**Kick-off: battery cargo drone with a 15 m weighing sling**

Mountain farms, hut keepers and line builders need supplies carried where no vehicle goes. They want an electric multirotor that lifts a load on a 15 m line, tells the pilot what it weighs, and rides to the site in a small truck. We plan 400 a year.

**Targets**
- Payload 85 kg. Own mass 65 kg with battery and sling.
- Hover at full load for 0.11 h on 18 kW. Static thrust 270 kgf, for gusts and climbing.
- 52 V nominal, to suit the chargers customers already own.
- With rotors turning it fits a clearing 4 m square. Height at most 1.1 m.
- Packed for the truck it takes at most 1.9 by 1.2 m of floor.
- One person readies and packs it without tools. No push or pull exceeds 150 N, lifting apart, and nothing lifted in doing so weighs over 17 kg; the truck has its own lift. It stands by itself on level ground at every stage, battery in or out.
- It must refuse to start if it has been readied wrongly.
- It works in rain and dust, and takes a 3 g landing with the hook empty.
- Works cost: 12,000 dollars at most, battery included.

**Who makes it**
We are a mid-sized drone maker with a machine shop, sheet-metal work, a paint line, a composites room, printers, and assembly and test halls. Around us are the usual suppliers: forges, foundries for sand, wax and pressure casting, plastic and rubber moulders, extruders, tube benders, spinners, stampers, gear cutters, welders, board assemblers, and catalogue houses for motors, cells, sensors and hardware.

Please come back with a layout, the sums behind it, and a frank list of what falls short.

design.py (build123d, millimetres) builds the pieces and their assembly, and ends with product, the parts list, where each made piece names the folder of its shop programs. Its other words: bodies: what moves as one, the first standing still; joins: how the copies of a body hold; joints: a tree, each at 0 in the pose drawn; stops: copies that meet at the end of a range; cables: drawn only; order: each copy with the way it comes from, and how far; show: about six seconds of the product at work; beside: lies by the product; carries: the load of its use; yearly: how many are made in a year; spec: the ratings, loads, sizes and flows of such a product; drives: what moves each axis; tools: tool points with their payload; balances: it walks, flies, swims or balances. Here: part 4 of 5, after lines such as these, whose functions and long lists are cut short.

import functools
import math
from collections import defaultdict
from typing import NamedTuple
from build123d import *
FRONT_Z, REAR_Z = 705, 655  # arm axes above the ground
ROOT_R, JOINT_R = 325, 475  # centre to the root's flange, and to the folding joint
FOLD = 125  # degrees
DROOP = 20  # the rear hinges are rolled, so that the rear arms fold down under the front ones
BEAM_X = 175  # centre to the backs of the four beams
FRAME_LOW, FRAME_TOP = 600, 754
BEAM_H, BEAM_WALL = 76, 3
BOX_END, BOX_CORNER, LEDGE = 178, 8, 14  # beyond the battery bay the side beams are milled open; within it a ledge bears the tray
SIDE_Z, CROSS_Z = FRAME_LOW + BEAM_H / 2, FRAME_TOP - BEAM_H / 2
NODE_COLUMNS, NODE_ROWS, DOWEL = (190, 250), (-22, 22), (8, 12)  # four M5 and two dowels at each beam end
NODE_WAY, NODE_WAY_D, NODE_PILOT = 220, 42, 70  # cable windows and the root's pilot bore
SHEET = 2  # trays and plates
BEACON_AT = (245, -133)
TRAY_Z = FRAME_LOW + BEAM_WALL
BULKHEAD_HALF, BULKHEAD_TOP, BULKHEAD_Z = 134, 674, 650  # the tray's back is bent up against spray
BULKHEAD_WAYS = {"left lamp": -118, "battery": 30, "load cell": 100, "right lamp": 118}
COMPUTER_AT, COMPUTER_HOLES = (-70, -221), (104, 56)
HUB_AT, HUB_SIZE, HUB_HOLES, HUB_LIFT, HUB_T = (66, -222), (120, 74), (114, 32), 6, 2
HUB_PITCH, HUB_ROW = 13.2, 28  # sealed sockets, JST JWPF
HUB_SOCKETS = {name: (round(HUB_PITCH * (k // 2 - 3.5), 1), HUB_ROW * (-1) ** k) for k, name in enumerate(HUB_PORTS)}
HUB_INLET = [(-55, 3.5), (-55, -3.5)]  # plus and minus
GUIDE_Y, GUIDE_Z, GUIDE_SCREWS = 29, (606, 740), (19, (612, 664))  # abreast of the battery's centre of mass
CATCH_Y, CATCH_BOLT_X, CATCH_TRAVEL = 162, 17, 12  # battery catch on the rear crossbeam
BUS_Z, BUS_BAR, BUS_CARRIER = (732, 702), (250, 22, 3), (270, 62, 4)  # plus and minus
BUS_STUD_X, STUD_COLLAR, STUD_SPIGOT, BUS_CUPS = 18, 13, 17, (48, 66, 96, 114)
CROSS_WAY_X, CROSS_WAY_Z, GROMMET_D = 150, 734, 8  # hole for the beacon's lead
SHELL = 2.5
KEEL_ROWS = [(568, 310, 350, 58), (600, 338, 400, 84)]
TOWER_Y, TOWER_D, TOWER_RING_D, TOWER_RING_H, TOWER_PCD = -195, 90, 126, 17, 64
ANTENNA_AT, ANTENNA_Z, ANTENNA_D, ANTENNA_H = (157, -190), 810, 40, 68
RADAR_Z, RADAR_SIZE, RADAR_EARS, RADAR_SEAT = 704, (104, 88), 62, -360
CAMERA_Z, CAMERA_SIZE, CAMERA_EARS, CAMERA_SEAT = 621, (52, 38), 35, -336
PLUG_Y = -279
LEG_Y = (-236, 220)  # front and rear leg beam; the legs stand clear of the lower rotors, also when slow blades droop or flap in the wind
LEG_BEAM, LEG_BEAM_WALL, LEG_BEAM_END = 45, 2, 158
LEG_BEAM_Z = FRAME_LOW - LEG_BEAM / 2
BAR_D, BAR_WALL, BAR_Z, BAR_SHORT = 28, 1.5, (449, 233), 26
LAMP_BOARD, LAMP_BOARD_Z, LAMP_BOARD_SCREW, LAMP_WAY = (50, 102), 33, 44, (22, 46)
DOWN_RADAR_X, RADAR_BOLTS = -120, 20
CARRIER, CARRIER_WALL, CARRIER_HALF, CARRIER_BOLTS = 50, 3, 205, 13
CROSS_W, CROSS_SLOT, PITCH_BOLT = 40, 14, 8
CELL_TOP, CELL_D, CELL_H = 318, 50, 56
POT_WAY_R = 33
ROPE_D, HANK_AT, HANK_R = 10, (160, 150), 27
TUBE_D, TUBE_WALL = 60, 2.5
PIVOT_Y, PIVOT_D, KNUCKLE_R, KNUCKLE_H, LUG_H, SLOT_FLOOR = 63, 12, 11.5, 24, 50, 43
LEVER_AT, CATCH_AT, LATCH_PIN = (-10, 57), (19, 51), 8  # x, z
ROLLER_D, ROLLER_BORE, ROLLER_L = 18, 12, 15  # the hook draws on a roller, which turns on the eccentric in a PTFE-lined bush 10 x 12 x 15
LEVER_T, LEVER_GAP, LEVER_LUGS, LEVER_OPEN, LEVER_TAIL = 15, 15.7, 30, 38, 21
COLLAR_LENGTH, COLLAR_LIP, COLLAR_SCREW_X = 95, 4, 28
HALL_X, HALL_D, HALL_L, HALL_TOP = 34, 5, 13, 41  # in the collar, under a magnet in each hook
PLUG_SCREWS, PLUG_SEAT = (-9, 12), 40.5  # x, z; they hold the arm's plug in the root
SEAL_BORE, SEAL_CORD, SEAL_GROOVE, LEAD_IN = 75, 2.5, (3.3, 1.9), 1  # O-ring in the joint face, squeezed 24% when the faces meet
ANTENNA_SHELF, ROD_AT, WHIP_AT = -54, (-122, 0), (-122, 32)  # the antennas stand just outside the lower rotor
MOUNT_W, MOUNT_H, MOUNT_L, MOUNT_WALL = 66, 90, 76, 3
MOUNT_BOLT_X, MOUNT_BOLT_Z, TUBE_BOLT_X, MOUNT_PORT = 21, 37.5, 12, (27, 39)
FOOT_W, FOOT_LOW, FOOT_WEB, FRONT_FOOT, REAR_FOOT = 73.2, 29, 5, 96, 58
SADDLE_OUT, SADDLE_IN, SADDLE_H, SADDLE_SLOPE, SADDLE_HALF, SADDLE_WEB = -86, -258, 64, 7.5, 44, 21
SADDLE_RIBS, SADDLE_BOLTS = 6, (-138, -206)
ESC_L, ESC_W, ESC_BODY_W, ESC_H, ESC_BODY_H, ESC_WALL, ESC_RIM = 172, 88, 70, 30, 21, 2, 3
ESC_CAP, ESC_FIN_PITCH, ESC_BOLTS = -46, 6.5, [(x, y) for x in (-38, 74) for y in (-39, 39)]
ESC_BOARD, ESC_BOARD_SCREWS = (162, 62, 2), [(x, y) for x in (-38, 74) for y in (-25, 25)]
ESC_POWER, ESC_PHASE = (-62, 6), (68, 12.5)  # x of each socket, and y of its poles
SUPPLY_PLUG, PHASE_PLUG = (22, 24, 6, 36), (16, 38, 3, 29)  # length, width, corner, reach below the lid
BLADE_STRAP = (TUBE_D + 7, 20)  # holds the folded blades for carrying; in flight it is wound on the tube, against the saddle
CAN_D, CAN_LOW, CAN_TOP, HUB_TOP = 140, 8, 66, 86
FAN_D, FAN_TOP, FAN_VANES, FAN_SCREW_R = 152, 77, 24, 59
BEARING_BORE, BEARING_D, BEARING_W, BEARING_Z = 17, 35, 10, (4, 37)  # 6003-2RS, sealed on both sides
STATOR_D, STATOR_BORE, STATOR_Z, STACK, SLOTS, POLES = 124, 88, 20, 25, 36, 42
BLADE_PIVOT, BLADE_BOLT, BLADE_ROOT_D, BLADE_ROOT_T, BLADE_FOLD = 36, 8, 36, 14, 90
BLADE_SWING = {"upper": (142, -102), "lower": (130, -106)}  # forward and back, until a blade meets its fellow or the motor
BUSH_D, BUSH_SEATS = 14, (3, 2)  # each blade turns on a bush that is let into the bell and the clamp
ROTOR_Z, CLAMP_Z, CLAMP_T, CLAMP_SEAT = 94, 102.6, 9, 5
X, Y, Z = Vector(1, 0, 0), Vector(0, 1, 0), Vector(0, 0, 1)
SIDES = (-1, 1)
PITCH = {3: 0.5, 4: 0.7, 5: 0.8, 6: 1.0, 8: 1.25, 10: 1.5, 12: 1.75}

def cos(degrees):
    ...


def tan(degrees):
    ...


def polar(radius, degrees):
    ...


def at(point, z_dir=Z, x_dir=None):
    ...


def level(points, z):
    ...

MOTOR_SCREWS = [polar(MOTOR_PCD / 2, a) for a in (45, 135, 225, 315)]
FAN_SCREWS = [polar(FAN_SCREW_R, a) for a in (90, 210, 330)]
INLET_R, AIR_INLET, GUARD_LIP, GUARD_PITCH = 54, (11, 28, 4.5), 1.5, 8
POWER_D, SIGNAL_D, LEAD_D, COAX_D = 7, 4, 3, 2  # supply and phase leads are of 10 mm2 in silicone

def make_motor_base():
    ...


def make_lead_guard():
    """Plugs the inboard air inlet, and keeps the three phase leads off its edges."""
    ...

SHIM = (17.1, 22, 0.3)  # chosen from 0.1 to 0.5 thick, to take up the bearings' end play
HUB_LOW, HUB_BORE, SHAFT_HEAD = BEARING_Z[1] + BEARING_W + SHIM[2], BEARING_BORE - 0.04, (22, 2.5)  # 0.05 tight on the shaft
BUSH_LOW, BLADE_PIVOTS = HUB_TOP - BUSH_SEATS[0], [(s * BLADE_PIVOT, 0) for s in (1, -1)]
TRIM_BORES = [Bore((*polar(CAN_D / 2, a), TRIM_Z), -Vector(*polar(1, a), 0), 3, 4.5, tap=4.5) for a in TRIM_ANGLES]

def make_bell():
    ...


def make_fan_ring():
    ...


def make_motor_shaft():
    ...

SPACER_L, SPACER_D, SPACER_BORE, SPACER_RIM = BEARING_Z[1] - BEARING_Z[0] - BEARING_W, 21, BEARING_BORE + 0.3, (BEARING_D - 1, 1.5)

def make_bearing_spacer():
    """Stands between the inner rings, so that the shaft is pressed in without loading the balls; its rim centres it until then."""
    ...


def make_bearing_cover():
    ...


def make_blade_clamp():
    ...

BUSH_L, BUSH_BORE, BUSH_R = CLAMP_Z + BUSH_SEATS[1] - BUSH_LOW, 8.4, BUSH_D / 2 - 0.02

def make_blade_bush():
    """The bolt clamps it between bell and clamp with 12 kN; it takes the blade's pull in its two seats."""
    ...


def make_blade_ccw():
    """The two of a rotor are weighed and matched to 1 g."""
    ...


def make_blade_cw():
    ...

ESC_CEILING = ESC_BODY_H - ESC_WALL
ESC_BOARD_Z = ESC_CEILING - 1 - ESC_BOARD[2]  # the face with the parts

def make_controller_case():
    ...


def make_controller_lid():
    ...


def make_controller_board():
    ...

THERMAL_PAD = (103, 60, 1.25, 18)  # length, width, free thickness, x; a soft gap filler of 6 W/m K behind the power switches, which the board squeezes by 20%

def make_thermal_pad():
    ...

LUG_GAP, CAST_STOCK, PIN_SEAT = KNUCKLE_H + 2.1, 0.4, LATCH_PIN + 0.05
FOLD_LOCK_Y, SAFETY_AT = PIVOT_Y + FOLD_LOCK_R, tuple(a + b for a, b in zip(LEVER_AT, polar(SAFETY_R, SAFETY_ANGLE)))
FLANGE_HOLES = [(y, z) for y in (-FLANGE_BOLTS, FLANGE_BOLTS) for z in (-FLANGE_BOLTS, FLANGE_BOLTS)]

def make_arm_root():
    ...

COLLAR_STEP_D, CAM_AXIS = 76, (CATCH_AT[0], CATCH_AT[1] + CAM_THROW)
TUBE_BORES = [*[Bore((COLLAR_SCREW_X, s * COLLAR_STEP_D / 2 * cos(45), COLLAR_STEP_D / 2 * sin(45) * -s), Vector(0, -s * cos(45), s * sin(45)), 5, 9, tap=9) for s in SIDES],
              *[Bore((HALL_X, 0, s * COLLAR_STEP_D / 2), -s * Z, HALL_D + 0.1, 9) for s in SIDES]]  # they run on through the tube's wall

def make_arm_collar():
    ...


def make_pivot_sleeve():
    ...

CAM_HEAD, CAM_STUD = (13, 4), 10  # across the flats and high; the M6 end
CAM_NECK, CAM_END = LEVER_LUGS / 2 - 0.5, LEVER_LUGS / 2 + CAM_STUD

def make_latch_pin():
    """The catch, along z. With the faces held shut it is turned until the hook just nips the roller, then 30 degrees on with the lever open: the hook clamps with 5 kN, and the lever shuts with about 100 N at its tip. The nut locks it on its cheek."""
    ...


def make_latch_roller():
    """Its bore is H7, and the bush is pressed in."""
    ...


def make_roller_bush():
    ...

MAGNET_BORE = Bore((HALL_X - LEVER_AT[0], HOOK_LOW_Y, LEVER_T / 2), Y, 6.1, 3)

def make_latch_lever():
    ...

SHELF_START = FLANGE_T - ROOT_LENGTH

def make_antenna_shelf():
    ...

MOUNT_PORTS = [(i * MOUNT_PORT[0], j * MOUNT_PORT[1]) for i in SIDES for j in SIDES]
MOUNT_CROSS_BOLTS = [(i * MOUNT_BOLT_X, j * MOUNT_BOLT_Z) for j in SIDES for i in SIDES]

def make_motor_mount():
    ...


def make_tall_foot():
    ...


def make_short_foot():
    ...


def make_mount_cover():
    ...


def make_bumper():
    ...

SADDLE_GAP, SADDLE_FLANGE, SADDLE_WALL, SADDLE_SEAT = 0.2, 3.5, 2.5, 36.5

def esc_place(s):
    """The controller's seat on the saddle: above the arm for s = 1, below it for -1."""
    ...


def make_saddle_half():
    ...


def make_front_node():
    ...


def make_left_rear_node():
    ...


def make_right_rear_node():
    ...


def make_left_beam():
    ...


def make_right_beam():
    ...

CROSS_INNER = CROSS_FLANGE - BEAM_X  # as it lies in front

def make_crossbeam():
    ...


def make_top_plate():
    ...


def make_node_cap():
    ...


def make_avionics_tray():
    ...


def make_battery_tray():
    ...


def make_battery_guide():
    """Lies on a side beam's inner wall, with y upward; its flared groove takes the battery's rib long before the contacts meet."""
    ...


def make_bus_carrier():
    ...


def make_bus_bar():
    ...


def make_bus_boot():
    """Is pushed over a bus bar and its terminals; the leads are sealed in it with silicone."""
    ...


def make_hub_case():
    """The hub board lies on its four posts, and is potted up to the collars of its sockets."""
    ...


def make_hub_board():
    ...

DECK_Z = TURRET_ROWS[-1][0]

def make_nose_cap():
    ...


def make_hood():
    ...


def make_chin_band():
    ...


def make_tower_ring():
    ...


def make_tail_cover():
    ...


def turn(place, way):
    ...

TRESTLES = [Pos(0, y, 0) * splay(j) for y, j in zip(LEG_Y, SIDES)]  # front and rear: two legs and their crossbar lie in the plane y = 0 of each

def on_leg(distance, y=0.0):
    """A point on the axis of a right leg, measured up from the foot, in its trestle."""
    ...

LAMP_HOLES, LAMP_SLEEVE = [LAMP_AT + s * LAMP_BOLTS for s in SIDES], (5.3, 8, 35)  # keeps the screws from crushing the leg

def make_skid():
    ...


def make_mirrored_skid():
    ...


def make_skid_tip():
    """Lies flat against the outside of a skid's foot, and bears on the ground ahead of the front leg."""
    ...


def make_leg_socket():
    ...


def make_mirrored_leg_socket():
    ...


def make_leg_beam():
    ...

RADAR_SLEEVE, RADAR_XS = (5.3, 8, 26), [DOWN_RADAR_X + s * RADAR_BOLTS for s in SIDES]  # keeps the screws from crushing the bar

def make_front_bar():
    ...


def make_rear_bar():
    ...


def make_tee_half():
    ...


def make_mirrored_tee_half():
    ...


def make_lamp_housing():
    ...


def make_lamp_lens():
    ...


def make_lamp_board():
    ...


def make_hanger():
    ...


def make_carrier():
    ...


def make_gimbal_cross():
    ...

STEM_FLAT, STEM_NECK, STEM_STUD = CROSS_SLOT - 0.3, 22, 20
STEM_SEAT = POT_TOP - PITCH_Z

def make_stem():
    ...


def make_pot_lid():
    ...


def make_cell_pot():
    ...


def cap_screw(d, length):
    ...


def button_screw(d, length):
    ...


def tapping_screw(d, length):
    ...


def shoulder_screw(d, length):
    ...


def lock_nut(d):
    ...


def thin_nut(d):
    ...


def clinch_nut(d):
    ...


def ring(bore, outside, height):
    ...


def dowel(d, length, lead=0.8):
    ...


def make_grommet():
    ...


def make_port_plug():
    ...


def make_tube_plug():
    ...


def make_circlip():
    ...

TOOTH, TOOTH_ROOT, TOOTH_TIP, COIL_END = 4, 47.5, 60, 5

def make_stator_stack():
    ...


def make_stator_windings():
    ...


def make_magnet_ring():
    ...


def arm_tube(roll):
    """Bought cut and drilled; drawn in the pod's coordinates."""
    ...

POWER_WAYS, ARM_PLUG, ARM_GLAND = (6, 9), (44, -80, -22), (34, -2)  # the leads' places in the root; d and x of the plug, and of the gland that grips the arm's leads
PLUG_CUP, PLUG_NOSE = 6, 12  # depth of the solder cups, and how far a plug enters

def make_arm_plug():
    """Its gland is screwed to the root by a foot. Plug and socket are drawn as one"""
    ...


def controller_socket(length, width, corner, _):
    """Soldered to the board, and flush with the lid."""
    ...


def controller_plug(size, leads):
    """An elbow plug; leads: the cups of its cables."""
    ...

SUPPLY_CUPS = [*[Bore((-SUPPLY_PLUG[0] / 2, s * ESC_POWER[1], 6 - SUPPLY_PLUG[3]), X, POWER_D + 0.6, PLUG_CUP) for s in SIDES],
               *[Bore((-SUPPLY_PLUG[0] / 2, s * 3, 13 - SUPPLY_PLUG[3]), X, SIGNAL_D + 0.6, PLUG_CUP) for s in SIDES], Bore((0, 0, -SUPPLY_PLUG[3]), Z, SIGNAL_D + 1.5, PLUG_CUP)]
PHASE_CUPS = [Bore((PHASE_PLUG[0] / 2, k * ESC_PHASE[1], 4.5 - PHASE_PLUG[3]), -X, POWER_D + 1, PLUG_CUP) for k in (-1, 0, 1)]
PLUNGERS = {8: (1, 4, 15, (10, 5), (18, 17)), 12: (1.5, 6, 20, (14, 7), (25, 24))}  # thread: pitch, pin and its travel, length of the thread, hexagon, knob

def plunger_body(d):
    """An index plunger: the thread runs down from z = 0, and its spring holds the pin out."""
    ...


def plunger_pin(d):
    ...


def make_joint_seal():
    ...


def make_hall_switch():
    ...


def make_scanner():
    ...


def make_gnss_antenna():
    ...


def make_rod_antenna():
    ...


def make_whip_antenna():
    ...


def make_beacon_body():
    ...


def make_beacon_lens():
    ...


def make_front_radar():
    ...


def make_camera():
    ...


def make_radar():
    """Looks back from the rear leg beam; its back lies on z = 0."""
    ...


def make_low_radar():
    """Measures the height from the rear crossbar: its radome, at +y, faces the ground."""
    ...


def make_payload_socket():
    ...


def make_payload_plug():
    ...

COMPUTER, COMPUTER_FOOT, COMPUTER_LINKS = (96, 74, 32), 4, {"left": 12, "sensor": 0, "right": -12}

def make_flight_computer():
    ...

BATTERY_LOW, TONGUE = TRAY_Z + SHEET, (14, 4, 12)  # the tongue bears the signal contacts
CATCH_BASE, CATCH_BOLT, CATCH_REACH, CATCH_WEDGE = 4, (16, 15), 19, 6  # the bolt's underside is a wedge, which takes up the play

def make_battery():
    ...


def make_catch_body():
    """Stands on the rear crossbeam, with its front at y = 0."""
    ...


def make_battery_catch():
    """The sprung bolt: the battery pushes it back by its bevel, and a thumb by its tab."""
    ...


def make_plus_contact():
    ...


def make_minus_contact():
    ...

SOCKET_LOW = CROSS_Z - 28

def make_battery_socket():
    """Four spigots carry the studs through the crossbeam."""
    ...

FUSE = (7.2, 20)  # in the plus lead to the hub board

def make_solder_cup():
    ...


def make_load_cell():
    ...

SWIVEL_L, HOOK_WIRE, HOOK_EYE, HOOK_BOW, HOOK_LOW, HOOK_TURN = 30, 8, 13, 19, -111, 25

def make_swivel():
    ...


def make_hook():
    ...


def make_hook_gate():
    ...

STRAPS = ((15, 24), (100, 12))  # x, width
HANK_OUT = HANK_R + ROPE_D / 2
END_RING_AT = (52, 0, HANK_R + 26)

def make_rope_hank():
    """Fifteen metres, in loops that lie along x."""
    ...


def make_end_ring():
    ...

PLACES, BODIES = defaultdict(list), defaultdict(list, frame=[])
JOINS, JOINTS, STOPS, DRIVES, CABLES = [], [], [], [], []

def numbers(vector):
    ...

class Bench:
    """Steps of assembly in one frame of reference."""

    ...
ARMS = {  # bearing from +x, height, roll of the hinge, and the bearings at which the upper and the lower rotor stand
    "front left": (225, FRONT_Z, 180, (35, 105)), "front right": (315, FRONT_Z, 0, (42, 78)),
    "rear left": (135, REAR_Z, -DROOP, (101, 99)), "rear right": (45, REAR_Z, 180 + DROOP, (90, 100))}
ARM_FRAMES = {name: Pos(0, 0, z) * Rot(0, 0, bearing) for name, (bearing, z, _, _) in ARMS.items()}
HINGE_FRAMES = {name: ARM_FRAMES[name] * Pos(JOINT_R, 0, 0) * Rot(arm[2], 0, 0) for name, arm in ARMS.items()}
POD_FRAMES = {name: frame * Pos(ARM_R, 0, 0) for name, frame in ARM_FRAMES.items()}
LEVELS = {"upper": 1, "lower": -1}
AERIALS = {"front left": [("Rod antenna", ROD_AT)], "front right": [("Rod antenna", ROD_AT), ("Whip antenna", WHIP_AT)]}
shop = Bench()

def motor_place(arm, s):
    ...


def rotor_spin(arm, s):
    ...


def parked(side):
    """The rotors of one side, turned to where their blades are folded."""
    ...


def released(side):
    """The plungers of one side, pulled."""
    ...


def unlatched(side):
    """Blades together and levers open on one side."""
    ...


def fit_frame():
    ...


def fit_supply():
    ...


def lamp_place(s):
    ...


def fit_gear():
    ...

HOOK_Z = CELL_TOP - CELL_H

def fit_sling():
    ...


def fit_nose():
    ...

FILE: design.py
def build_motor(arm, name, s):
    """One outrunner on its foot."""
    frame, rotor = POD_FRAMES[arm] * motor_place(arm, s), f"{name} rotor"
    motor, bell = Bench(frame, f"{arm} arm"), Bench(frame * rotor_spin(arm, s), rotor)
    base = motor.put("Motor base")
    JOINS.append([motor.put("Lead guard", Pos(-INLET_R, 0, 0), Z, 55), base, "glue"])
    motor.step([stack := motor.copy("Stator stack"), motor.copy("Stator windings")], Z, 40)
    races = []
    for z in reversed(BEARING_Z):
        races.append((motor.copy("Bearing outer", Pos(0, 0, z)), motor.copy("Bearing inner", Pos(0, 0, z), rotor)))
        motor.step(list(races[-1]), -Z, z + BEARING_W + 2)
        if z > BEARING_Z[0]:
            motor.put("Bearing spacer", Pos(0, 0, z - SPACER_L), -Z, z + 2, rotor)
    motor.put("Shim", Pos(0, 0, HUB_LOW - SHIM[2]), Z, 8, rotor)
    can = bell.put("Bell")
    magnets = bell.put("Magnet ring", way=-Z, travel=42)
    shaft = bell.put("Motor shaft", way=Z, travel=90)
    bell.put("Fan ring", way=Z, travel=25)
    bell.screws("Button screw", 3, 16, level(FAN_SCREWS, FAN_TOP), Z)
    for b in TRIM_BORES:
        bell.screws("Button screw", 3, 4, [b.at], -b.along)
    motor.group(f"{name} bell", bell, Z, 55)
    motor.put("Circlip", Pos(0, 0, BEARING_Z[0] - 1), -Z, 8, rotor)
    cover = motor.put("Bearing cover", way=-Z, travel=8)
    top = motor_place(arm, 1).position.Z
    motor.put("Tall foot" if top == FRONT_FOOT else "Short foot", Pos(0, 0, -top), -Z, 8)
    motor.screws("Screw", 6, 16, level(MOTOR_SCREWS, -FOOT_WEB), -Z)
    JOINS.extend([[stack, base, "glue"], [magnets, can, "glue"], [shaft, can, "press"], [cover, base, "press"], *[[outer, base, "glue"] for outer, _ in races], *[[inner, shaft, "press"] for _, inner in races]])
    motor.hinge(rotor, f"{arm} arm", rotor, (0, 0, ROTOR_Z), s * Z)
    DRIVES.append({"joint": rotor, "by": [stack, magnets], "rated": 20, "peak": 48, "speed": 15000, "brake": False})
    return motor


def build_controller(arm, place, s):
    esc = Bench(POD_FRAMES[arm] * esc_place(s), f"{arm} arm")
    case = esc.put("Controller case")
    JOINS.append([esc.put("Thermal pad", Pos(THERMAL_PAD[3], 0, ESC_CEILING - THERMAL_PAD[2]), -Z, 22), case, "glue"])
    fitted = Bench(esc.frame, esc.body)
    board = fitted.put("Controller board", at((0, 0, ESC_CEILING - 1), -Z, X))
    JOINS.extend([fitted.put(socket, Pos(x, 0, 0), -Z, 5), board, "solder"] for socket, x in (("Supply socket", ESC_POWER[0]), ("Phase socket", ESC_PHASE[0])))
    esc.group(f"{arm} {place} board", fitted, -Z, 22)
    esc.screws("Button screw", 3, 8, level(ESC_BOARD_SCREWS, ESC_BOARD_Z), -Z)
    JOINS.append([esc.put("Controller lid", way=-Z, travel=5), case, "glue"])
    return esc


def fit_plunger(bench, name, d, tip, way, face):
    """Screwed in from that way until its thread ends at the tip, with a lock nut on the face; returns its pin."""
    pitch, travel, length, _, _ = PLUNGERS[d]
    place = at(Vector(tip) + way * length, way)
    nut = bench.copy(f"Thin nut M{d}x{pitch:g}", at(face, way))
    body, pin = bench.copy(f"Plunger M{d}", place), bench.copy(f"Plunger pin M{d}", place, name)
    unit = Bench(bench.frame)
    unit.step([body, pin])
    unit.step([nut], -way, length + travel)
    bench.group(name, unit, way, length + travel)
    JOINTS.append({"name": name, "type": "slide", "on": "frame", "moves": name, "at": numbers(bench.point(*tip)), "axis": bench.way(way), "range": [0, travel], "holds_by": [body, pin]})
    return pin


def fit_catch(joint, name, s):
    """A roller between the collar's cheeks, and the eccentric through it; returns the roller."""
    centre = (CATCH_AT[0], 0, s * CATCH_AT[1])
    pair = Bench(joint.frame * at(centre, Y) * Pos(0, 0, -ROLLER_L / 2), name)
    roller = pair.put("Latch roller")
    JOINS.append([pair.put("Roller bush", way=Z, travel=ROLLER_L + 1), roller, "press"])
    joint.group(name, pair, s * Z, 25)
    joint.put("Latch pin", at((CAM_AXIS[0], 0, s * CAM_AXIS[1]), -Y, -s * Z), Y, LEVER_LUGS + CAM_STUD + 2)
    joint.hinge(name, joint.body, name, centre, Y)
    return roller

def fit_arm(arm):
    body, front = f"{arm} arm", "front" in arm
    root, joint, pod = Bench(HINGE_FRAMES[arm]), Bench(HINGE_FRAMES[arm], body), Bench(POD_FRAMES[arm], body)
    stub = root.put("Arm root", way=X, travel=20)
    under = -1 if ARMS[arm][2] < 90 else 1  # the side of the hinge that faces the ground
    if front:
        shelf = Bench(ARM_FRAMES[arm] * Pos(JOINT_R, 0, 0))
        shelf.put("Antenna shelf", way=-Z, travel=30)
        root.steps += shelf.steps
    root.screws("Screw", 6, 20, [(SHELF_START + SHEET * (front and z * under > 0), y, z) for y, z in FLANGE_HOLES], X)
    if front:
        shelf.steps = []
        for piece, spot in AERIALS[arm]:
            shelf.drive(piece, [(*spot, ANTENNA_SHELF)], -Z, 10)
            shelf.drive("Thin nut M8", [(*spot, ANTENNA_SHELF + SHEET)], Z, 7)
        root.steps += shelf.steps
    root.put("Arm plug", way=X, travel=85)
    root.screws("Screw", 3, 16, [(PLUG_SCREWS[0], -PLUG_SEAT, s * PLUG_SCREWS[1]) for s in SIDES], -Y)
    JOINS.append([root.put("Joint seal", at((SEAL_CORD / 2 - SEAL_GROOVE[1], 0, 0), X), X, 15), stub, "glue"])

    collar = joint.put("Arm collar")
    catches = [fit_catch(joint, f"{arm} roller {label}", s) for s, label in zip((1, -1), "ab")]
    joint.drive("Washer M6", [(CAM_AXIS[0], -LEVER_LUGS / 2, s * CAM_AXIS[1]) for s in SIDES], -Y, CAM_STUD + 1)
    joint.drive("Lock nut M6", [(CAM_AXIS[0], -LEVER_LUGS / 2 - 1.6, s * CAM_AXIS[1]) for s in SIDES], -Y, CAM_STUD)
    pod.steps = joint.steps
    tube = pod.put("Front tube" if front else f"{arm[5:].title()} rear tube", way=X, travel=COLLAR_LENGTH)
    for b in TUBE_BORES:
        if b.tap:
            joint.screws("Button screw", 5, 10, [b.at], -b.along)
        else:
            JOINS.append([joint.put("Hall switch", at(Vector(HALL_X, 0, 0) - b.along * HALL_TOP, -b.along), -b.along, HALL_L + 15), collar, "glue"])
    JOINS.extend([[tube, collar, "glue"], [tube, pod.put("Motor mount", way=X, travel=MOUNT_L + 2), "glue"]])
    pod.bolts(5, 75, [(s * TUBE_BOLT_X, -MOUNT_W / 2, 0) for s in SIDES], -Y, MOUNT_W)
    for place, s in LEVELS.items():
        pod.group(f"{arm} {place} motor", build_motor(arm, f"{arm} {place}", s), s * Z, 25)
    pod.bolts(5, 80, [(x, -FOOT_W / 2, z) for x, z in MOUNT_CROSS_BOLTS], -Y, FOOT_W)
    for s in SIDES:  # the controllers are pushed onto these plugs
        pod.put("Supply plug", esc_place(s) * Pos(ESC_POWER[0], 0, 0), turn(esc_place(s), Z), 30)
        pod.put("Phase plug", esc_place(s) * Pos(ESC_PHASE[0], 0, 0), turn(esc_place(s), Z), 20)
    for s in SIDES:
        pod.put("Saddle half", Rot(90 - 90 * s, 0, 0), s * Y, 35)
    pod.bolts(5, 80, [(x, -SADDLE_SEAT, 0) for x in SADDLE_BOLTS], -Y, 2 * SADDLE_SEAT)
    for place, s in LEVELS.items():
        esc = build_controller(arm, place, s)
        pod.group(f"{arm} {place} controller", esc, turn(esc_place(s), Z), 20)
        seat = Bench(esc.frame, body)
        seat.screws("Screw", 4, 12, level(ESC_BOLTS, ESC_RIM), Z)
        for j in SIDES:
            nuts = [seat.copy("Lock nut M4", at((x, y, -3.1), -Z)) for x, y in ESC_BOLTS if j * y > 0]
            seat.step(nuts, path=[seat.way(-Z * 7), seat.way(Y * j * 40)])
        pod.steps += seat.steps
    JOINS.append([pod.put("Blade strap", at((SADDLE_IN - BLADE_STRAP[1] - 1, 0, 0), X), in_place="wound"), tube, "tie"])
    pod.put("Mount cover" if front else "Bumper", way=X, travel=160 if front else 10)
    pod.screws("Screw", 4, 12, [(MOUNT_L / 2 + 3, y, z) for y, z in MOUNT_PORTS], X)

    root.group(body, pod, X, 35)
    for z in (KNUCKLE_H / 2, -KNUCKLE_H / 2 - 1):
        root.put("Pivot washer", Pos(0, PIVOT_Y, z), Y, 50)
    root.put("Pivot sleeve", Pos(0, PIVOT_Y, LUG_H / 2), Z, LUG_H + 2)
    root.drive("Large washer M6", [(0, PIVOT_Y, -LUG_H / 2)], -Z, 5)
    root.screws("Button screw", 6, 12, [(0, PIVOT_Y, -LUG_H / 2 - 1.6)], -Z)
    lock = fit_plunger(root, f"{arm} fold lock", 12, (0, FOLD_LOCK_Y, -under * (LUG_GAP / 2 + 0.25)), -under * Z, (0, FOLD_LOCK_Y, -under * LUG_H / 2))
    for s, catch, label in zip((1, -1), catches, ("a", "b")):
        latch, pivot = f"{arm} latch {label}", Vector(LEVER_AT[0], 0, s * LEVER_AT[1])
        hook = Bench(root.frame * at(pivot + Y * (LEVER_GAP - LEVER_T - 0.2) / 2, -s * Y, X) * Pos(0, 0, -LEVER_T / 2), latch)
        lever = hook.put("Latch lever")
        JOINS.append([hook.put("Magnet", at(MAGNET_BORE.at, Y), -Y, 5), lever, "glue"])
        root.steps.append({"group": latch, "steps": hook.steps})
        root.step(["@" + latch], s * Z, 30, turn={"at": numbers(root.point(*pivot)), "axis": root.way(-s * Y), "angle": LEVER_OPEN - 2})
        root.put("Wave washer M8", at(pivot - Y * (LEVER_GAP / 2 - 0.05), Y), s * Z, 25)
        root.put("Lever bolt", at(pivot + Y * LEVER_LUGS / 2, -Y), -Y, LEVER_LUGS + 13)
        root.drive("Washer M6", [pivot + Y * LEVER_LUGS / 2], Y, 13)
        root.drive("Lock nut M6", [pivot + Y * (LEVER_LUGS / 2 + 1.6)], Y, 11)
        j = 1 if front or s != under else -1  # under a rear arm the plunger stands on the high side, away from the rotor
        safety = fit_plunger(root, f"{latch} safety", 8, (SAFETY_AT[0], j * (LEVER_GAP / 2 + 0.25), s * SAFETY_AT[1]), j * Y, (SAFETY_AT[0], j * LEVER_LUGS / 2, s * SAFETY_AT[1]))
        root.hinge(latch, "frame", latch, pivot, -s * Y, range=[0, LEVER_OPEN], holds_by=[safety, lever], after={f"{latch} safety": PLUNGERS[8][1]})
        STOPS.extend([{"joint": latch, "at": 0, "between": [lever, catch]}, {"joint": latch, "at": LEVER_OPEN, "between": [lever, stub]}])
    side = arm.split()[1]
    before = {**parked(side), **released(side), **unlatched(side), **({f"rear {side} fold": FOLD} if front else {})}  # each rear arm goes in before the front arm of its side
    root.hinge(f"{arm} fold", "frame", body, (0, PIVOT_Y, 0), Z, range=[0, FOLD], holds_by=[lock, collar], after=before)
    STOPS.extend({"joint": f"{arm} fold", "at": angle, "between": [collar, stub]} for angle in (0, FOLD))
    shop.steps += root.steps


def spin_hand(arm, s):
    """1 where the rotor turns anticlockwise, seen from above; each pair and each two neighbours turn opposite ways."""
    return s * (1 if arm in ("front right", "rear left") else -1)


def fit_blades(arm, place, s):
    rotor = f"{arm} {place} rotor"
    hub = Bench(POD_FRAMES[arm] * motor_place(arm, s) * rotor_spin(arm, s), rotor)
    hub.drive("Blade bush", level(BLADE_PIVOTS, BUSH_LOW), Z, 10)
    hub.drive("Thrust washer", level(BLADE_PIVOTS, HUB_TOP), Z, BUSH_L)
    for k, (x, y) in enumerate(BLADE_PIVOTS):
        name = f"{arm} {place} blade {k + 1}"
        hub.put("Blade CCW" if spin_hand(arm, s) > 0 else "Blade CW", Pos(x, y, ROTOR_Z) * Rot(0, 0, 180 * k) * Rot(90 - 90 * s, 0, 0), Z, 30, name)
        washer = hub.put("Thrust washer", Pos(x, y, ROTOR_Z + BLADE_ROOT_T / 2), Z, 6, name)
        spring = hub.put("Wave washer M14", Pos(x, y, CLAMP_Z - 0.55), Z, 5)  # its friction, some 1.5 N m, keeps a blade where it is put; spinning throws it out straight
        hub.hinge(name, rotor, name, (x, y, ROTOR_Z), s * Z, range=sorted(s * spin_hand(arm, s) * angle for angle in BLADE_SWING[place]), holds_by=[spring, washer])
    hub.put("Blade clamp", Pos(0, 0, CLAMP_Z), Z, 10)
    hub.drive("Blade bolt", level(BLADE_PIVOTS, CLAMP_Z + CLAMP_SEAT), Z, 42)
    shop.steps += hub.steps


HANK = Pos(*HANK_AT, HANK_OUT + 1.5) * Rot(0, 0, -20)


def fit_battery_and_rope():
    battery = shop.put("Battery", way=Z, travel=200, body="battery")
    seat = Pos(0, -CROSS_INNER, FRAME_TOP)
    shop.step([body := shop.copy("Catch body", seat), catch := shop.copy("Battery catch", seat, "battery catch")], Z, 50)
    shop.bolts(5, 90, [(s * CATCH_BOLT_X, CATCH_Y, FRAME_TOP + 3) for s in SIDES], Z, BEAM_H + 3)
    JOINTS.append({"name": "battery", "type": "slide", "on": "frame", "moves": "battery", "at": [0, GUIDE_Y, BATTERY_LOW], "axis": [0, 0, 1], "range": [0, 200], "comes_out": True, "holds_by": [catch, battery],
                   "after": {"battery catch": CATCH_TRAVEL}})
    JOINTS.append({"name": "battery catch", "type": "slide", "on": "frame", "moves": "battery catch", "at": [0, CATCH_Y, FRAME_TOP + CATCH_BASE], "axis": [0, 1, 0], "range": [0, CATCH_TRAVEL], "holds_by": [body, catch]})
    shop.step([hank := shop.copy("Rope", HANK), shop.copy("End ring", HANK * at(END_RING_AT, Y))], Z, 20)
    for (x, _), strap in zip(STRAPS, ("Wide strap", "Narrow strap")):
        JOINS.append([shop.put(strap, HANK * at((x, 0, 0), X), in_place="wound"), hank, "tie"])


fit_frame()
fit_supply()
fit_gear()
fit_sling()
fit_nose()
for arm in ARMS:
    fit_arm(arm)
for arm in ARMS:
    for place, s in LEVELS.items():
        fit_blades(arm, place, s)
fit_battery_and_rope()

RED, DARK, ORANGE = "red rubber", "black rubber", "#ff5a0f plastic"
BEND_RATIO = 3.3  # bend radius over diameter
BUS_FACE = -BEAM_X - BUS_CARRIER[2] - BUS_BAR[2]
LANE_X, LOFT_Z, GAP_Y, SLOT_Y = 153, 662, -159, -267.5  # in the side beam, over the boards, and the gaps behind and before the tray
SLACK = (36, 392)  # from the folding joint
HUB_TOP_Z = TRAY_Z + SHEET + HUB_LIFT + HUB_T


class Coil(tuple):
    """A point that a cable sweeps through, in place of a corner."""


def cable(d, finish, *runs):
    """runs: a body, then the corners of the way on it."""
    stops = [(body, Vector(p), isinstance(p, Coil)) for body, points in zip(runs[::2], runs[1::2]) for p in points]
    ways = [(b[1] - a[1]).normalized() for a, b in zip(stops, stops[1:])]
    through = []
    for (body, p, swept), before, after in zip(stops, [ways[0], *ways], [*ways, ways[-1]]):
        angle = math.degrees(math.acos(min(before.dot(after), 1)))
        lead = BEND_RATIO * d * tan(angle / 2)
        for point, way in [(p - before * lead, before), (p + after * lead, after)] if angle > 4 and not swept else [(p, (before + after).normalized())]:
            through.append([body, [round(v, 1) for v in point], [round(v, 3) for v in way]])
    CABLES.append({"d": d, "finish": finish, "through": through})


def placed(frame, *points):
    return [(frame * Pos(*p)).position for p in points]


def from_hub(port, z=LOFT_Z):
    x, y = HUB_SOCKETS[port]
    return [(HUB_AT[0] + x, HUB_AT[1] + y, height) for height in (HUB_TOP_Z + 7, z)]


def along_beam(s, v, w, y, z):
    """In at the open front end of a side beam, and through its box; v lies to the left of the way, w above it."""
    return [(s * LANE_X - v, y, z), (s * LANE_X - v, -110, z), (s * LANE_X - v, 0, SIDE_Z + w)]


def through_bulkhead(port):
    x, start = BULKHEAD_WAYS[port], from_hub(port, BULKHEAD_Z)
    return [*start, (x, -206, BULKHEAD_Z), (x, GAP_Y, BULKHEAD_Z)]


def into_root(arm, v, w):
    """Through the node's window and round into the arm root."""
    s, front = (1 if "right" in arm else -1), "front" in arm
    y, z = (-NODE_WAY, FRONT_Z) if front else (NODE_WAY, SIDE_Z)
    before = (s * (LANE_X + 8), y + s * v, z + w) if front else (s * LANE_X - v, y + s * v, z + w)
    return [before, (s * (NODE_WAY + (s * v if front else -s * v) * tan(22.5)), y + s * v, z + w), *([] if front else placed(ARM_FRAMES[arm], (ROOT_R + 50, v, w)))]


def twist(arm, start, end, radius=21.5, turns=4):
    """Loose turns in the tube. Folding draws up to 150 mm of each lead out of them; they hold 170 mm or more."""
    a, b = (math.degrees(math.atan2(w, v)) for v, w in (start, end))
    sweep, count, (first, last) = 360 * turns + (b - a + 180) % 360 - 180, 6 * turns, (JOINT_R + x for x in SLACK)
    coil = [(first + (last - first) * k / count, *polar(radius * (0.75 if k in (1, count - 1) else 1), a + sweep * k / count)) for k in range(1, count)]
    return [Coil(p) for p in placed(ARM_FRAMES[arm], (first - 12, *start), *coil, (last + 12, *end))]


def to_cup(arm, s, x, cup, run=0):
    """Into a cup of the plug that stands at x under a controller, after a straight run."""
    mouth = Vector(cup.at) + X * x
    return placed(POD_FRAMES[arm] * esc_place(s), tuple(mouth - cup.along * run), tuple(mouth + cup.along * cup.depth))


def wire_arm(arm):
    side, front, body = (1 if "right" in arm else -1), "front" in arm, f"{arm} arm"

    def to_plug(v, w):
        return placed(ARM_FRAMES[arm], (JOINT_R + ARM_PLUG[1] - 8, v, w), (JOINT_R + ARM_PLUG[1] + PLUG_CUP, v, w))

    def from_plug(v, w):
        return placed(ARM_FRAMES[arm], (JOINT_R + ARM_GLAND[1] - PLUG_CUP, v, w), (JOINT_R + ARM_GLAND[1] + 1, v, w))

    for s, cup, out in zip((1, -1), BUS_CUPS[2:] if front else BUS_CUPS[:2], (-1, 1)):
        for pole, z, finish in zip((1, -1), BUS_Z, (RED, DARK)):
            x, v, w = side * cup, POWER_WAYS[0] * side * out * (1 if front else -1), POWER_WAYS[1] * pole * (1 if front else -1)
            if front:
                way = [(x, -NODE_WAY + side * v - 8, z)]
            else:
                y, low = -229 - 7 * pole, 649 - 4.5 * pole
                way = [(x, y, z), (x, y, low), *along_beam(side, v, w, y, low)]
            end = (s * pole * ESC_POWER[1], s * 9)
            cable(POWER_D, finish, "frame", [(x, BUS_FACE - 4, z), *way, *into_root(arm, v, w), *to_plug(v, w)])
            cable(POWER_D, finish, "frame", from_plug(v, w), body, [*twist(arm, (v, w), end), *to_cup(arm, s, ESC_POWER[0], SUPPLY_CUPS[pole > 0], 20)])
        for k, cup in zip((-1, 0, 1), PHASE_CUPS):
            y = k * GUARD_PITCH
            motor = placed(POD_FRAMES[arm] * motor_place(arm, s), (-INLET_R, y, STATOR_Z - COIL_END - 1))
            cable(POWER_D, DARK if k else RED, body, [*motor, *placed(POD_FRAMES[arm], (-INLET_R, s * y, s * (TUBE_D / 2 + 3.5))), *to_cup(arm, s, ESC_PHASE[0], cup, 2)])
        up = s * round(cos(ARMS[arm][2]))  # the Hall switch of that side's latch reports to that side's controller
        probe = placed(HINGE_FRAMES[arm], (HALL_X, 0, up * (HALL_TOP - HALL_L)), (HALL_X, 0, up * 18), (HALL_X + 50, 0, up * 4))
        cable(COAX_D, DARK, body, [*probe, *placed(ARM_FRAMES[arm], (JOINT_R + SLACK[1] - 10, 0, s * 4)), *to_cup(arm, s, ESC_POWER[0], SUPPLY_CUPS[2], 12)])

    start = from_hub(f"{arm} controllers", 682 if front else LOFT_Z + 2)
    way = [] if front else along_beam(side, 0, 0, start[1][1], LOFT_Z + 2)
    cable(SIGNAL_D, DARK, "frame", [*start, *way, *into_root(arm, 0, 0), *to_plug(0, 0)])
    cable(SIGNAL_D, DARK, "frame", from_plug(0, 0), body, [*twist(arm, (1, 0), (3, 15), 12, 6), *to_cup(arm, 1, ESC_POWER[0], SUPPLY_CUPS[3], 14)])
    cable(SIGNAL_D, DARK, body, [to_cup(arm, 1, ESC_POWER[0], SUPPLY_CUPS[4])[1], *to_cup(arm, -1, ESC_POWER[0], SUPPLY_CUPS[4], 8)])
    # A braided sleeve holds the leads together across the joint; this shock cord, from its end to the saddle's bolt, draws them back into the tube as the arm unfolds
    cable(LEAD_D, "white rubber", body, [*placed(ARM_FRAMES[arm], (JOINT_R + SLACK[0] - 10, -4, 0)), *placed(POD_FRAMES[arm], (SADDLE_BOLTS[1] - 2.5, -7, 0))])


def wire_nose():
    def from_computer(k, y=-274):
        x, z = COMPUTER_AT[0] - 40 + 10 * k, TRAY_Z + SHEET + 14
        return [(x, COMPUTER_AT[1] - COMPUTER[1] / 2 - 2, z), (x, y, z)]

    def rise(k, z):
        return [*from_computer(k), (from_computer(k)[0][0], -274, z)]

    for k, s in ((1, -1), (4, 1)):
        x, y = s * ANTENNA_AT[0], ANTENNA_AT[1]
        cable(COAX_D, DARK, "frame", [*rise(k, 720), (s * 140, -240, 746), (x, y - 4, 764), (x, y, 780), (x, y, ANTENNA_Z - 11)])
    cable(LEAD_D, DARK, "frame", [*rise(2, 700), (0, -232, 745), (0, TOWER_Y, 790), (0, TOWER_Y, DECK_Z + SHELL)])
    cable(LEAD_D, DARK, "frame", [*rise(3, 670), (0, -305, RADAR_Z), (0, RADAR_SEAT + 14, RADAR_Z)])
    cable(LEAD_D, DARK, "frame", [*from_computer(6, -280), (0, -296, CAMERA_Z), (0, CAMERA_SEAT + 14, CAMERA_Z)])
    for link, y in COMPUTER_LINKS.items():
        x, y, z = COMPUTER_AT[0] + COMPUTER[0] / 2 + 2, COMPUTER_AT[1] + y, TRAY_Z + SHEET + 14
        cable(SIGNAL_D, DARK, "frame", [(x, y, z), (x + 15, y, z), (x + 15, y, 652), *from_hub(f"{link} computer", 652)[::-1]])
    x = BULKHEAD_WAYS["battery"]
    cable(LEAD_D, DARK, "frame", [*through_bulkhead("battery"), (x, -125, BULKHEAD_Z), (x, -125, SOCKET_LOW)])
    for k, (arm, (x, y)) in zip((0, 7, 8), [(arm, spot) for arm, aerials in AERIALS.items() for _, spot in aerials]):
        s = 1 if "right" in arm else -1
        top = ANTENNA_SHELF + 15
        shelf = placed(ARM_FRAMES[arm] * Pos(JOINT_R, 0, 0), (x, y, top - 7), (x, y, top), (x, math.copysign(54, y or -1), top), (x, math.copysign(54, y or -1), -112), (x - 20, 10, -112))
        cable(COAX_D, DARK, "frame", [*shelf, (s * 205, SLOT_Y - k % 2, 592), (s * 140, SLOT_Y, 592), (s * 140, SLOT_Y, 634 - k), *([(from_computer(k)[0][0] + 20, -284, 634 - k)] if s > 0 else []), *from_computer(k, -272 - k)[::-1]])
    cable(LEAD_D, DARK, "frame", [*from_hub("payload", 650), (0, PLUG_Y, 650), (0, PLUG_Y, KEEL_ROWS[0][0] + 11)])
    for (x, y), z, finish in zip(HUB_INLET, BUS_Z, (RED, DARK)):
        x, y = HUB_AT[0] + x, HUB_AT[1] + y
        cable(LEAD_D, finish, "frame", [(0, BUS_FACE - 4 - FUSE[1] * (finish == RED), z), (0, y, z), (x, y, 670), (x, y, HUB_TOP_Z)])


def wire_gear():
    for s, side in zip(SIDES, ("left", "right")):
        x, y = s * BEACON_AT[0], BEACON_AT[1]
        way = (s * CROSS_WAY_X, CROSS_WAY_Z)
        cable(LEAD_D, DARK, "frame", [*from_hub(f"{side} beacon", LOFT_Z + 6), (s * 124, -196, LOFT_Z + 6), (way[0], -196, 705), (way[0], -196, way[1]), (way[0], y, way[1]), (x, y, way[1]), (x, y, FRAME_TOP + SHEET - 8)])
        lamp = placed(lamp_place(s), (12, 290, -29), (12, 90, -27), (*LAMP_WAY, -22), (*LAMP_WAY, LAMP_BOARD_Z))
        cable(LEAD_D, DARK, "frame", [*through_bulkhead(f"{side} lamp"), (BULKHEAD_WAYS[f"{side} lamp"], GAP_Y, 560), *lamp])
    z = LEG_BEAM_Z + 28
    back = LEG_Y[1] + LEG_BEAM / 2 + 7
    cable(LEAD_D, DARK, "frame", [*from_hub("rear radar", 666), *along_beam(1, 6, 20, HUB_AT[1] + HUB_ROW, 666), (LANE_X - 6, BOX_END + 16, SIDE_Z + 20), (60, 230, 630), (0, back, 630), (0, back, z)])
    radar = Pos((TRESTLES[1] * Pos(DOWN_RADAR_X, 0, BAR_Z[1])).position + Y * (BAR_D / 2 + 7))
    down = [*placed(TRESTLES[1], *[(14 - p.X, 29, p.Z) for p in map(on_leg, (570, 340))]), *placed(radar, (0, 0, 50), (0, 0, 28))]
    cable(LEAD_D, DARK, "frame", [*from_hub("low radar", 666), *along_beam(-1, -6, 20, HUB_AT[1] + HUB_ROW, 666), (6 - LANE_X, BOX_END + 16, SIDE_Z + 20), (-120, 240, 630), (-120, LEG_Y[1] + 34, 630), (-120, LEG_Y[1] + 34, 570), *down])
    loop = [(214, -42, 520), (228, -36, 420), (218, -24, 378), (186, -12, 356), (154, -2, 374), (140, 0, 420), (70, 0, 420)]  # hangs under the carrier
    cable(SIGNAL_D, DARK, "frame", [*through_bulkhead("load cell"), (BULKHEAD_WAYS["load cell"], GAP_Y + 6, 585), (150, -80, 560), *loop], "sling", [(POT_WAY_R, 0, 365), (POT_WAY_R, 0, CELL_TOP - 12), (CELL_D / 2, 0, CELL_TOP - 22)])


def tie_rope():
    hook = Pos(0, 0, HOOK_Z + HOOK_LOW + HOOK_WIRE / 2 + ROPE_D / 2) * Rot(0, 0, HOOK_TURN)
    cable(ROPE_D, ORANGE, "hook", placed(hook, (0, -8, 0), (0, 16, 0)), "frame", placed(HANK, (-70, -20, 72), (-40, -6, HANK_OUT + 8), (-8, 0, HANK_OUT)))
    cable(ROPE_D, ORANGE, "frame", placed(HANK, (76, 14, HANK_R), (88, 14, 115), (168, 14, 115), (136, 14, HANK_R - 2)))


for arm in ARMS:
    wire_arm(arm)
wire_nose()
wire_gear()
tie_rope()


if __name__ == "__main__":
    def copies(name, piece):
        return [place * piece for place in PLACES[name]]

    assembly = Compound(children=[
        *copies("Motor base", make_motor_base()),  # Motor base
        *copies("Bell", make_bell()),  # Bell
        *copies("Fan ring", make_fan_ring()),  # Fan ring
        *copies("Lead guard", make_lead_guard()),  # Lead guard
        *copies("Motor shaft", make_motor_shaft()),  # Motor shaft
        *copies("Bearing spacer", make_bearing_spacer()),  # Bearing spacer
        *copies("Bearing cover", make_bearing_cover()),  # Bearing cover
        *copies("Blade clamp", make_blade_clamp()),  # Blade clamp
        *copies("Blade CCW", make_blade_ccw()),  # Blade CCW
        *copies("Blade CW", make_blade_cw()),  # Blade CW
        *copies("Controller case", make_controller_case()),  # Controller case
        *copies("Controller lid", make_controller_lid()),  # Controller lid
        *copies("Controller board", make_controller_board()),  # Controller board
        *copies("Thermal pad", make_thermal_pad()),  # Thermal pad
        *copies("Arm root", make_arm_root()),  # Arm root
        *copies("Arm collar", make_arm_collar()),  # Arm collar
        *copies("Pivot sleeve", make_pivot_sleeve()),  # Pivot sleeve
        *copies("Latch lever", make_latch_lever()),  # Latch lever
        *copies("Antenna shelf", make_antenna_shelf()),  # Antenna shelf
        *copies("Motor mount", make_motor_mount()),  # Motor mount
        *copies("Tall foot", make_tall_foot()),  # Tall foot
        *copies("Short foot", make_short_foot()),  # Short foot
        *copies("Mount cover", make_mount_cover()),  # Mount cover
        *copies("Bumper", make_bumper()),  # Bumper
        *copies("Saddle half", make_saddle_half()),  # Saddle half
        *copies("Front node", make_front_node()),  # Front node
        *copies("Left rear node", make_left_rear_node()),  # Left rear node
        *copies("Right rear node", make_right_rear_node()),  # Right rear node
        *copies("Left beam", make_left_beam()),  # Left beam
        *copies("Right beam", make_right_beam()),  # Right beam
        *copies("Crossbeam", make_crossbeam()),  # Crossbeam
        *copies("Top plate", make_top_plate()),  # Top plate
        *copies("Node cap", make_node_cap()),  # Node cap
        *copies("Avionics tray", make_avionics_tray()),  # Avionics tray
        *copies("Battery tray", make_battery_tray()),  # Battery tray
        *copies("Battery guide", make_battery_guide()),  # Battery guide
        *copies("Bus carrier", make_bus_carrier()),  # Bus carrier
        *copies("Bus bar", make_bus_bar()),  # Bus bar
        *copies("Hub board", make_hub_board()),  # Hub board
        *copies("Nose cap", make_nose_cap()),  # Nose cap
        *copies("Hood", make_hood()),  # Hood
        *copies("Chin band", make_chin_band()),  # Chin band
        *copies("Tower ring", make_tower_ring()),  # Tower ring
        *copies("Tail cover", make_tail_cover()),  # Tail cover
        *copies("Skid", make_skid()),  # Skid
        *copies("Mirrored skid", make_mirrored_skid()),  # Mirrored skid
        *copies("Skid tip", make_skid_tip()),  # Skid tip
        *copies("Leg socket", make_leg_socket()),  # Leg socket
        *copies("Mirrored leg socket", make_mirrored_leg_socket()),  # Mirrored leg socket
        *copies("Leg beam", make_leg_beam()),  # Leg beam
        *copies("Front bar", make_front_bar()),  # Front bar
        *copies("Rear bar", make_rear_bar()),  # Rear bar
        *copies("Tee half", make_tee_half()),  # Tee half
        *copies("Mirrored tee half", make_mirrored_tee_half()),  # Mirrored tee half
        *copies("Lamp housing", make_lamp_housing()),  # Lamp housing
        *copies("Lamp lens", make_lamp_lens()),  # Lamp lens
        *copies("Lamp board", make_lamp_board()),  # Lamp board
        *copies("Hanger", make_hanger()),  # Hanger
        *copies("Carrier", make_carrier()),  # Carrier
        *copies("Gimbal cross", make_gimbal_cross()),  # Gimbal cross
        *copies("Stem", make_stem()),  # Stem
        *copies("Pot lid", make_pot_lid()),  # Pot lid
        *copies("Cell pot", make_cell_pot()),  # Cell pot
        *copies("Blade bush", make_blade_bush()),  # Blade bush

        *copies("Latch pin", make_latch_pin()),  # Latch pin
        *copies("Latch roller", make_latch_roller()),  # Latch roller
        *copies("Roller bush", make_roller_bush()),  # Roller bush
        *copies("Hub case", make_hub_case()),  # Hub case
        *copies("Bus boot", make_bus_boot()),  # Bus boot
        *copies("Dowel", dowel(*DOWEL)),  # Dowel
        *copies("Catch body", make_catch_body()),  # Catch body
        *copies("Battery catch", make_battery_catch()),  # Battery catch
        *copies("Feed fuse", dowel(*FUSE, 0.5)),  # Feed fuse
        *copies("Magnet", dowel(6, 3, 0.15)),  # Magnet
        *copies("Joint seal", make_joint_seal()),  # Joint seal
        *copies("Lever bolt", shoulder_screw(LATCH_PIN, LEVER_LUGS)),  # Lever bolt
        *copies("Plunger M8", plunger_body(8)),  # Plunger M8
        *copies("Plunger pin M8", plunger_pin(8)),  # Plunger pin M8
        *copies("Plunger M12", plunger_body(12)),  # Plunger M12
        *copies("Plunger pin M12", plunger_pin(12)),  # Plunger pin M12
        *copies("Shim", ring(*SHIM)),  # Shim
        *copies("Pitch bolt", shoulder_screw(PITCH_BOLT, CROSS_W)),  # Pitch bolt
        *copies("Pivot washer", ring(PIVOT_D + 0.2, 24, 1)),  # Pivot washer
        *copies("Arm plug", make_arm_plug()),  # Arm plug
        *copies("Phase plug", controller_plug(PHASE_PLUG, PHASE_CUPS)),  # Phase plug
        *copies("Phase socket", controller_socket(*PHASE_PLUG)),  # Phase socket
        *copies("Supply plug", controller_plug(SUPPLY_PLUG, SUPPLY_CUPS)),  # Supply plug
        *copies("Supply socket", controller_socket(*SUPPLY_PLUG)),  # Supply socket
        *copies("Bearing outer", ring(23.4, BEARING_D, BEARING_W)),  # Bearing outer
        *copies("Bearing inner", ring(BEARING_BORE, 22.8, BEARING_W)),  # Bearing inner
        *copies("Circlip", make_circlip()),  # Circlip
        *copies("Blade bolt", cap_screw(BLADE_BOLT, 40)),  # Blade bolt
        *copies("Gimbal bolt", shoulder_screw(10, CARRIER)),  # Gimbal bolt
        *copies("Thrust washer", ring(BUSH_D + 0.2, 28, 1)),  # Thrust washer
        *copies("Large washer M6", ring(6.4, 18, 1.6)),  # Large washer M6
        *copies("Stator stack", make_stator_stack()),  # Stator stack
        *copies("Stator windings", make_stator_windings()),  # Stator windings
        *copies("Magnet ring", make_magnet_ring()),  # Magnet ring
        *copies("Front tube", arm_tube(0)),  # Front tube
        *copies("Left rear tube", arm_tube(-DROOP)),  # Left rear tube
        *copies("Right rear tube", arm_tube(DROOP)),  # Right rear tube
        *copies("Hall switch", make_hall_switch()),  # Hall switch
        *copies("Scanner", make_scanner()),  # Scanner
        *copies("GNSS antenna", make_gnss_antenna()),  # GNSS antenna
        *copies("Rod antenna", make_rod_antenna()),  # Rod antenna
        *copies("Whip antenna", make_whip_antenna()),  # Whip antenna
        *copies("Beacon", make_beacon_body()),  # Beacon
        *copies("Beacon lens", make_beacon_lens()),  # Beacon lens
        *copies("Front radar", make_front_radar()),  # Front radar
        *copies("Camera", make_camera()),  # Camera
        *copies("Radar", make_radar()),  # Radar
        *copies("Low radar", make_low_radar()),  # Low radar
        *copies("Payload socket", make_payload_socket()),  # Payload socket
        *copies("Payload plug", make_payload_plug()),  # Payload plug
        *copies("Flight computer", make_flight_computer()),  # Flight computer
        *copies("Battery", make_battery()),  # Battery
        *copies("Battery socket", make_battery_socket()),  # Battery socket
        *copies("Plus contact", make_plus_contact()),  # Plus contact
        *copies("Minus contact", make_minus_contact()),  # Minus contact
        *copies("Grommet", make_grommet()),  # Grommet
        *copies("Tube plug", make_tube_plug()),  # Tube plug
        *copies("Port plug", make_port_plug()),  # Port plug
        *copies("Spacer sleeve", ring(*RADAR_SLEEVE)),  # Spacer sleeve
        *copies("Long sleeve", ring(*LAMP_SLEEVE)),  # Long sleeve
        *copies("Solder cup", make_solder_cup()),  # Solder cup
        *copies("Load cell", make_load_cell()),  # Load cell
        *copies("Swivel", make_swivel()),  # Swivel
        *copies("Hook", make_hook()),  # Hook
        *copies("Hook gate", make_hook_gate()),  # Hook gate
        *copies("Rope", make_rope_hank()),  # Rope
        *copies("Wide strap", ring(2 * HANK_OUT, 2 * HANK_OUT + 3, STRAPS[0][1])),  # Wide strap
        *copies("Narrow strap", ring(2 * HANK_OUT, 2 * HANK_OUT + 3, STRAPS[1][1])),  # Narrow strap
        *copies("Blade strap", ring(TUBE_D, *BLADE_STRAP)),  # Blade strap
        *copies("End ring", make_end_ring()),  # End ring
        *copies("Button screw M3x10", button_screw(3, 10)),  # Button screw M3x10
        *copies("Button screw M3x16", button_screw(3, 16)),  # Button screw M3x16
        *copies("Button screw M3x4", button_screw(3, 4)),  # Button screw M3x4
        *copies("Button screw M3x6", button_screw(3, 6)),  # Button screw M3x6
        *copies("Button screw M3x8", button_screw(3, 8)),  # Button screw M3x8
        *copies("Button screw M4x10", button_screw(4, 10)),  # Button screw M4x10
        *copies("Button screw M4x12", button_screw(4, 12)),  # Button screw M4x12
        *copies("Button screw M4x8", button_screw(4, 8)),  # Button screw M4x8
        *copies("Button screw M5x10", button_screw(5, 10)),  # Button screw M5x10
        *copies("Button screw M6x12", button_screw(6, 12)),  # Button screw M6x12
        *copies("Clinch nut M3", clinch_nut(3)),  # Clinch nut M3
        *copies("Clinch nut M4", clinch_nut(4)),  # Clinch nut M4
        *copies("Lock nut M4", lock_nut(4)),  # Lock nut M4
        *copies("Lock nut M5", lock_nut(5)),  # Lock nut M5
        *copies("Lock nut M6", lock_nut(6)),  # Lock nut M6
        *copies("Lock nut M8", lock_nut(8)),  # Lock nut M8
        *copies("Screw M3x16", cap_screw(3, 16)),  # Screw M3x16
        *copies("Screw M4x10", cap_screw(4, 10)),  # Screw M4x10
        *copies("Screw M4x12", cap_screw(4, 12)),  # Screw M4x12
        *copies("Screw M4x35", cap_screw(4, 35)),  # Screw M4x35
        *copies("Screw M5x12", cap_screw(5, 12)),  # Screw M5x12
        *copies("Screw M5x35", cap_screw(5, 35)),  # Screw M5x35
        *copies("Screw M5x50", cap_screw(5, 50)),  # Screw M5x50
        *copies("Screw M5x60", cap_screw(5, 60)),  # Screw M5x60
        *copies("Screw M5x75", cap_screw(5, 75)),  # Screw M5x75
        *copies("Screw M5x80", cap_screw(5, 80)),  # Screw M5x80
        *copies("Screw M5x90", cap_screw(5, 90)),  # Screw M5x90
        *copies("Screw M6x16", cap_screw(6, 16)),  # Screw M6x16
        *copies("Screw M6x20", cap_screw(6, 20)),  # Screw M6x20
        *copies("Tapping screw 2.9x9.5", tapping_screw(2.9, 9.5)),  # Tapping screw 2.9x9.5
        *copies("Tapping screw 4.2x16", tapping_screw(4.2, 16)),  # Tapping screw 4.2x16
        *copies("Tapping screw 4.2x9.5", tapping_screw(4.2, 9.5)),  # Tapping screw 4.2x9.5
        *copies("Thin nut M12", thin_nut(12)),  # Thin nut M12
        *copies("Thin nut M8", thin_nut(8)),  # Thin nut M8
        *copies("Thin nut M12x1.5", thin_nut(12)),  # Thin nut M12x1.5
        *copies("Thin nut M8x1", thin_nut(8)),  # Thin nut M8x1
        *copies("Washer M6", ring(6.4, 12, 1.6)),  # Washer M6
        *copies("Washer M8", ring(8.4, 16, 1.6)),  # Washer M8
        *copies("Wave washer M8", ring(8.4, 16, 0.5)),  # Wave washer M8
        *copies("Wave washer M14", ring(15, 28, 0.5)),  # Wave washer M14
    ])

def made(material, finish, folder=None):
    return {"material": material, "finish": finish, **({"folder": folder} if folder else {})}


def unit(name, material, finish, grams, *threads):
    return {"bought": name, "material": material, "finish": finish, "grams": grams, **({"threads": list(threads)} if threads else {})}


def thread(male, d, start, end, fine=0):
    return {"male": male, "d": d, "pitch": fine or PITCH[d], "from": list(start), "to": list(end)}


def stud(d, length):
    return thread(True, d, (0, 0, 0), (0, 0, -length))


AL, HARD_AL, SHEET_AL, CAST_AL, DIE_AL = "aluminium 6061-T6", "aluminium 7075-T6", "aluminium 5052-H32", "aluminium A356", "aluminium A380"
NYLON, BLACK, BLACK_PLASTIC, GREY, SILVER = "PA6-GF30", "#1c1c1e paint", "#1e1e20 plastic", "#b4b8c6 plastic", "#cfd0d2 paint"
MADE = {
    "Motor base": made(DIE_AL, BLACK), "Bell": made(DIE_AL, SILVER), "Fan ring": made(NYLON, BLACK_PLASTIC), "Lead guard": made("TPE", "black rubber"), "Motor shaft": made("alloy steel 42CrMo4", "steel"),
    "Bearing spacer": made(AL, "aluminium"), "Bearing cover": made(AL, "aluminium"), "Blade clamp": made(HARD_AL, BLACK),
    "Blade CCW": made(NYLON, "#2c2d30 plastic"), "Blade CW": made(NYLON, "#2c2d30 plastic"),
    "Controller case": made(DIE_AL, "#b9babc paint"), "Controller lid": made("PC-ABS V0", BLACK_PLASTIC), "Controller board": made("FR4", "green"), "Thermal pad": made("silicone", "grey rubber"),
    "Arm root": made(CAST_AL, BLACK), "Arm collar": made(CAST_AL, BLACK), "Pivot sleeve": made("alloy steel 42CrMo4", "nickel"), "Latch lever": made(HARD_AL, "black anodised aluminium"),
    "Antenna shelf": made(SHEET_AL, BLACK), "Motor mount": made(AL, BLACK), "Tall foot": made(AL, BLACK), "Short foot": made(AL, BLACK),
    "Mount cover": made("ASA", BLACK_PLASTIC), "Bumper": made("PA6", BLACK_PLASTIC), "Saddle half": made(NYLON, BLACK_PLASTIC),
    "Front node": made(AL, BLACK), "Left rear node": made(AL, BLACK), "Right rear node": made(AL, BLACK), "Left beam": made(AL, BLACK), "Right beam": made(AL, BLACK), "Crossbeam": made(AL, BLACK),
    "Top plate": made(SHEET_AL, BLACK), "Node cap": made(SHEET_AL, BLACK), "Avionics tray": made(SHEET_AL, BLACK), "Battery tray": made(SHEET_AL, BLACK),
    "Battery guide": made(NYLON, BLACK_PLASTIC), "Bus carrier": made("PC-ABS V0", BLACK_PLASTIC), "Bus bar": made("copper", "copper"), "Hub board": made("FR4", "green"),
    "Nose cap": made("ASA", GREY), "Hood": made("ASA", GREY), "Chin band": made("ASA", GREY), "Tower ring": made("ASA", "#ff5a0f plastic"), "Tail cover": made("ASA", GREY),
    "Skid": made(AL, BLACK), "Mirrored skid": made(AL, BLACK), "Skid tip": made(AL, BLACK), "Leg socket": made(CAST_AL, BLACK), "Mirrored leg socket": made(CAST_AL, BLACK),
    "Leg beam": made(AL, BLACK), "Front bar": made(AL, BLACK), "Rear bar": made(AL, BLACK),
    "Tee half": made(NYLON, BLACK_PLASTIC), "Mirrored tee half": made(NYLON, BLACK_PLASTIC), "Lamp housing": made(NYLON, BLACK_PLASTIC), "Lamp lens": made("PC", "clear"), "Lamp board": made("FR4", "white"),
    "Hanger": made(AL, BLACK), "Carrier": made(AL, BLACK), "Gimbal cross": made(HARD_AL, BLACK), "Stem": {**made("stainless steel 303", "stainless steel"), "threads": [thread(True, 12, (0, 0, STEM_SEAT - 4), (0, 0, STEM_SEAT - STEM_STUD))]}, "Pot lid": made(AL, BLACK), "Cell pot": made("ASA", BLACK_PLASTIC),
    "Blade bush": made(HARD_AL, "black anodised aluminium"), "Latch pin": {**made("alloy steel 42CrMo4", "nickel"), "threads": [thread(True, 6, (0, 0, CAM_NECK + 1.5), (0, 0, CAM_END))]},
    "Hub case": made("PC-ABS V0", BLACK_PLASTIC), "Bus boot": made("TPE", "black rubber"), "Latch roller": made("alloy steel 42CrMo4", "nickel")}
STATOR, TUBE, HOOK = "frameless outrunner motor 124 x 25, 36 slots, 42 poles, 60 KV, 52 V, 20 N m, 48 N m peak", "carbon fibre tube 60 x 55 x 724, cut and drilled", "swivel hook with a load-bearing locking gate, M12, 200 kg working load, breaks at 1000 kg"
BEACON, PAYLOAD = "LED position light, red, 12 V 2 W", "sealed payload socket M12, 12 V and CAN, with its blanking plug"
PHASES = "sealed board socket with a latching elbow plug, three 8 mm poles of 150 A, 300 A for 2 s"
SUPPLY = "sealed board socket with a latching elbow plug, two 6 mm poles of 120 A and eight for signals"
SLAM = "sprung slam latch, bolt 16 x 15, travel 12, holds 2 kN"
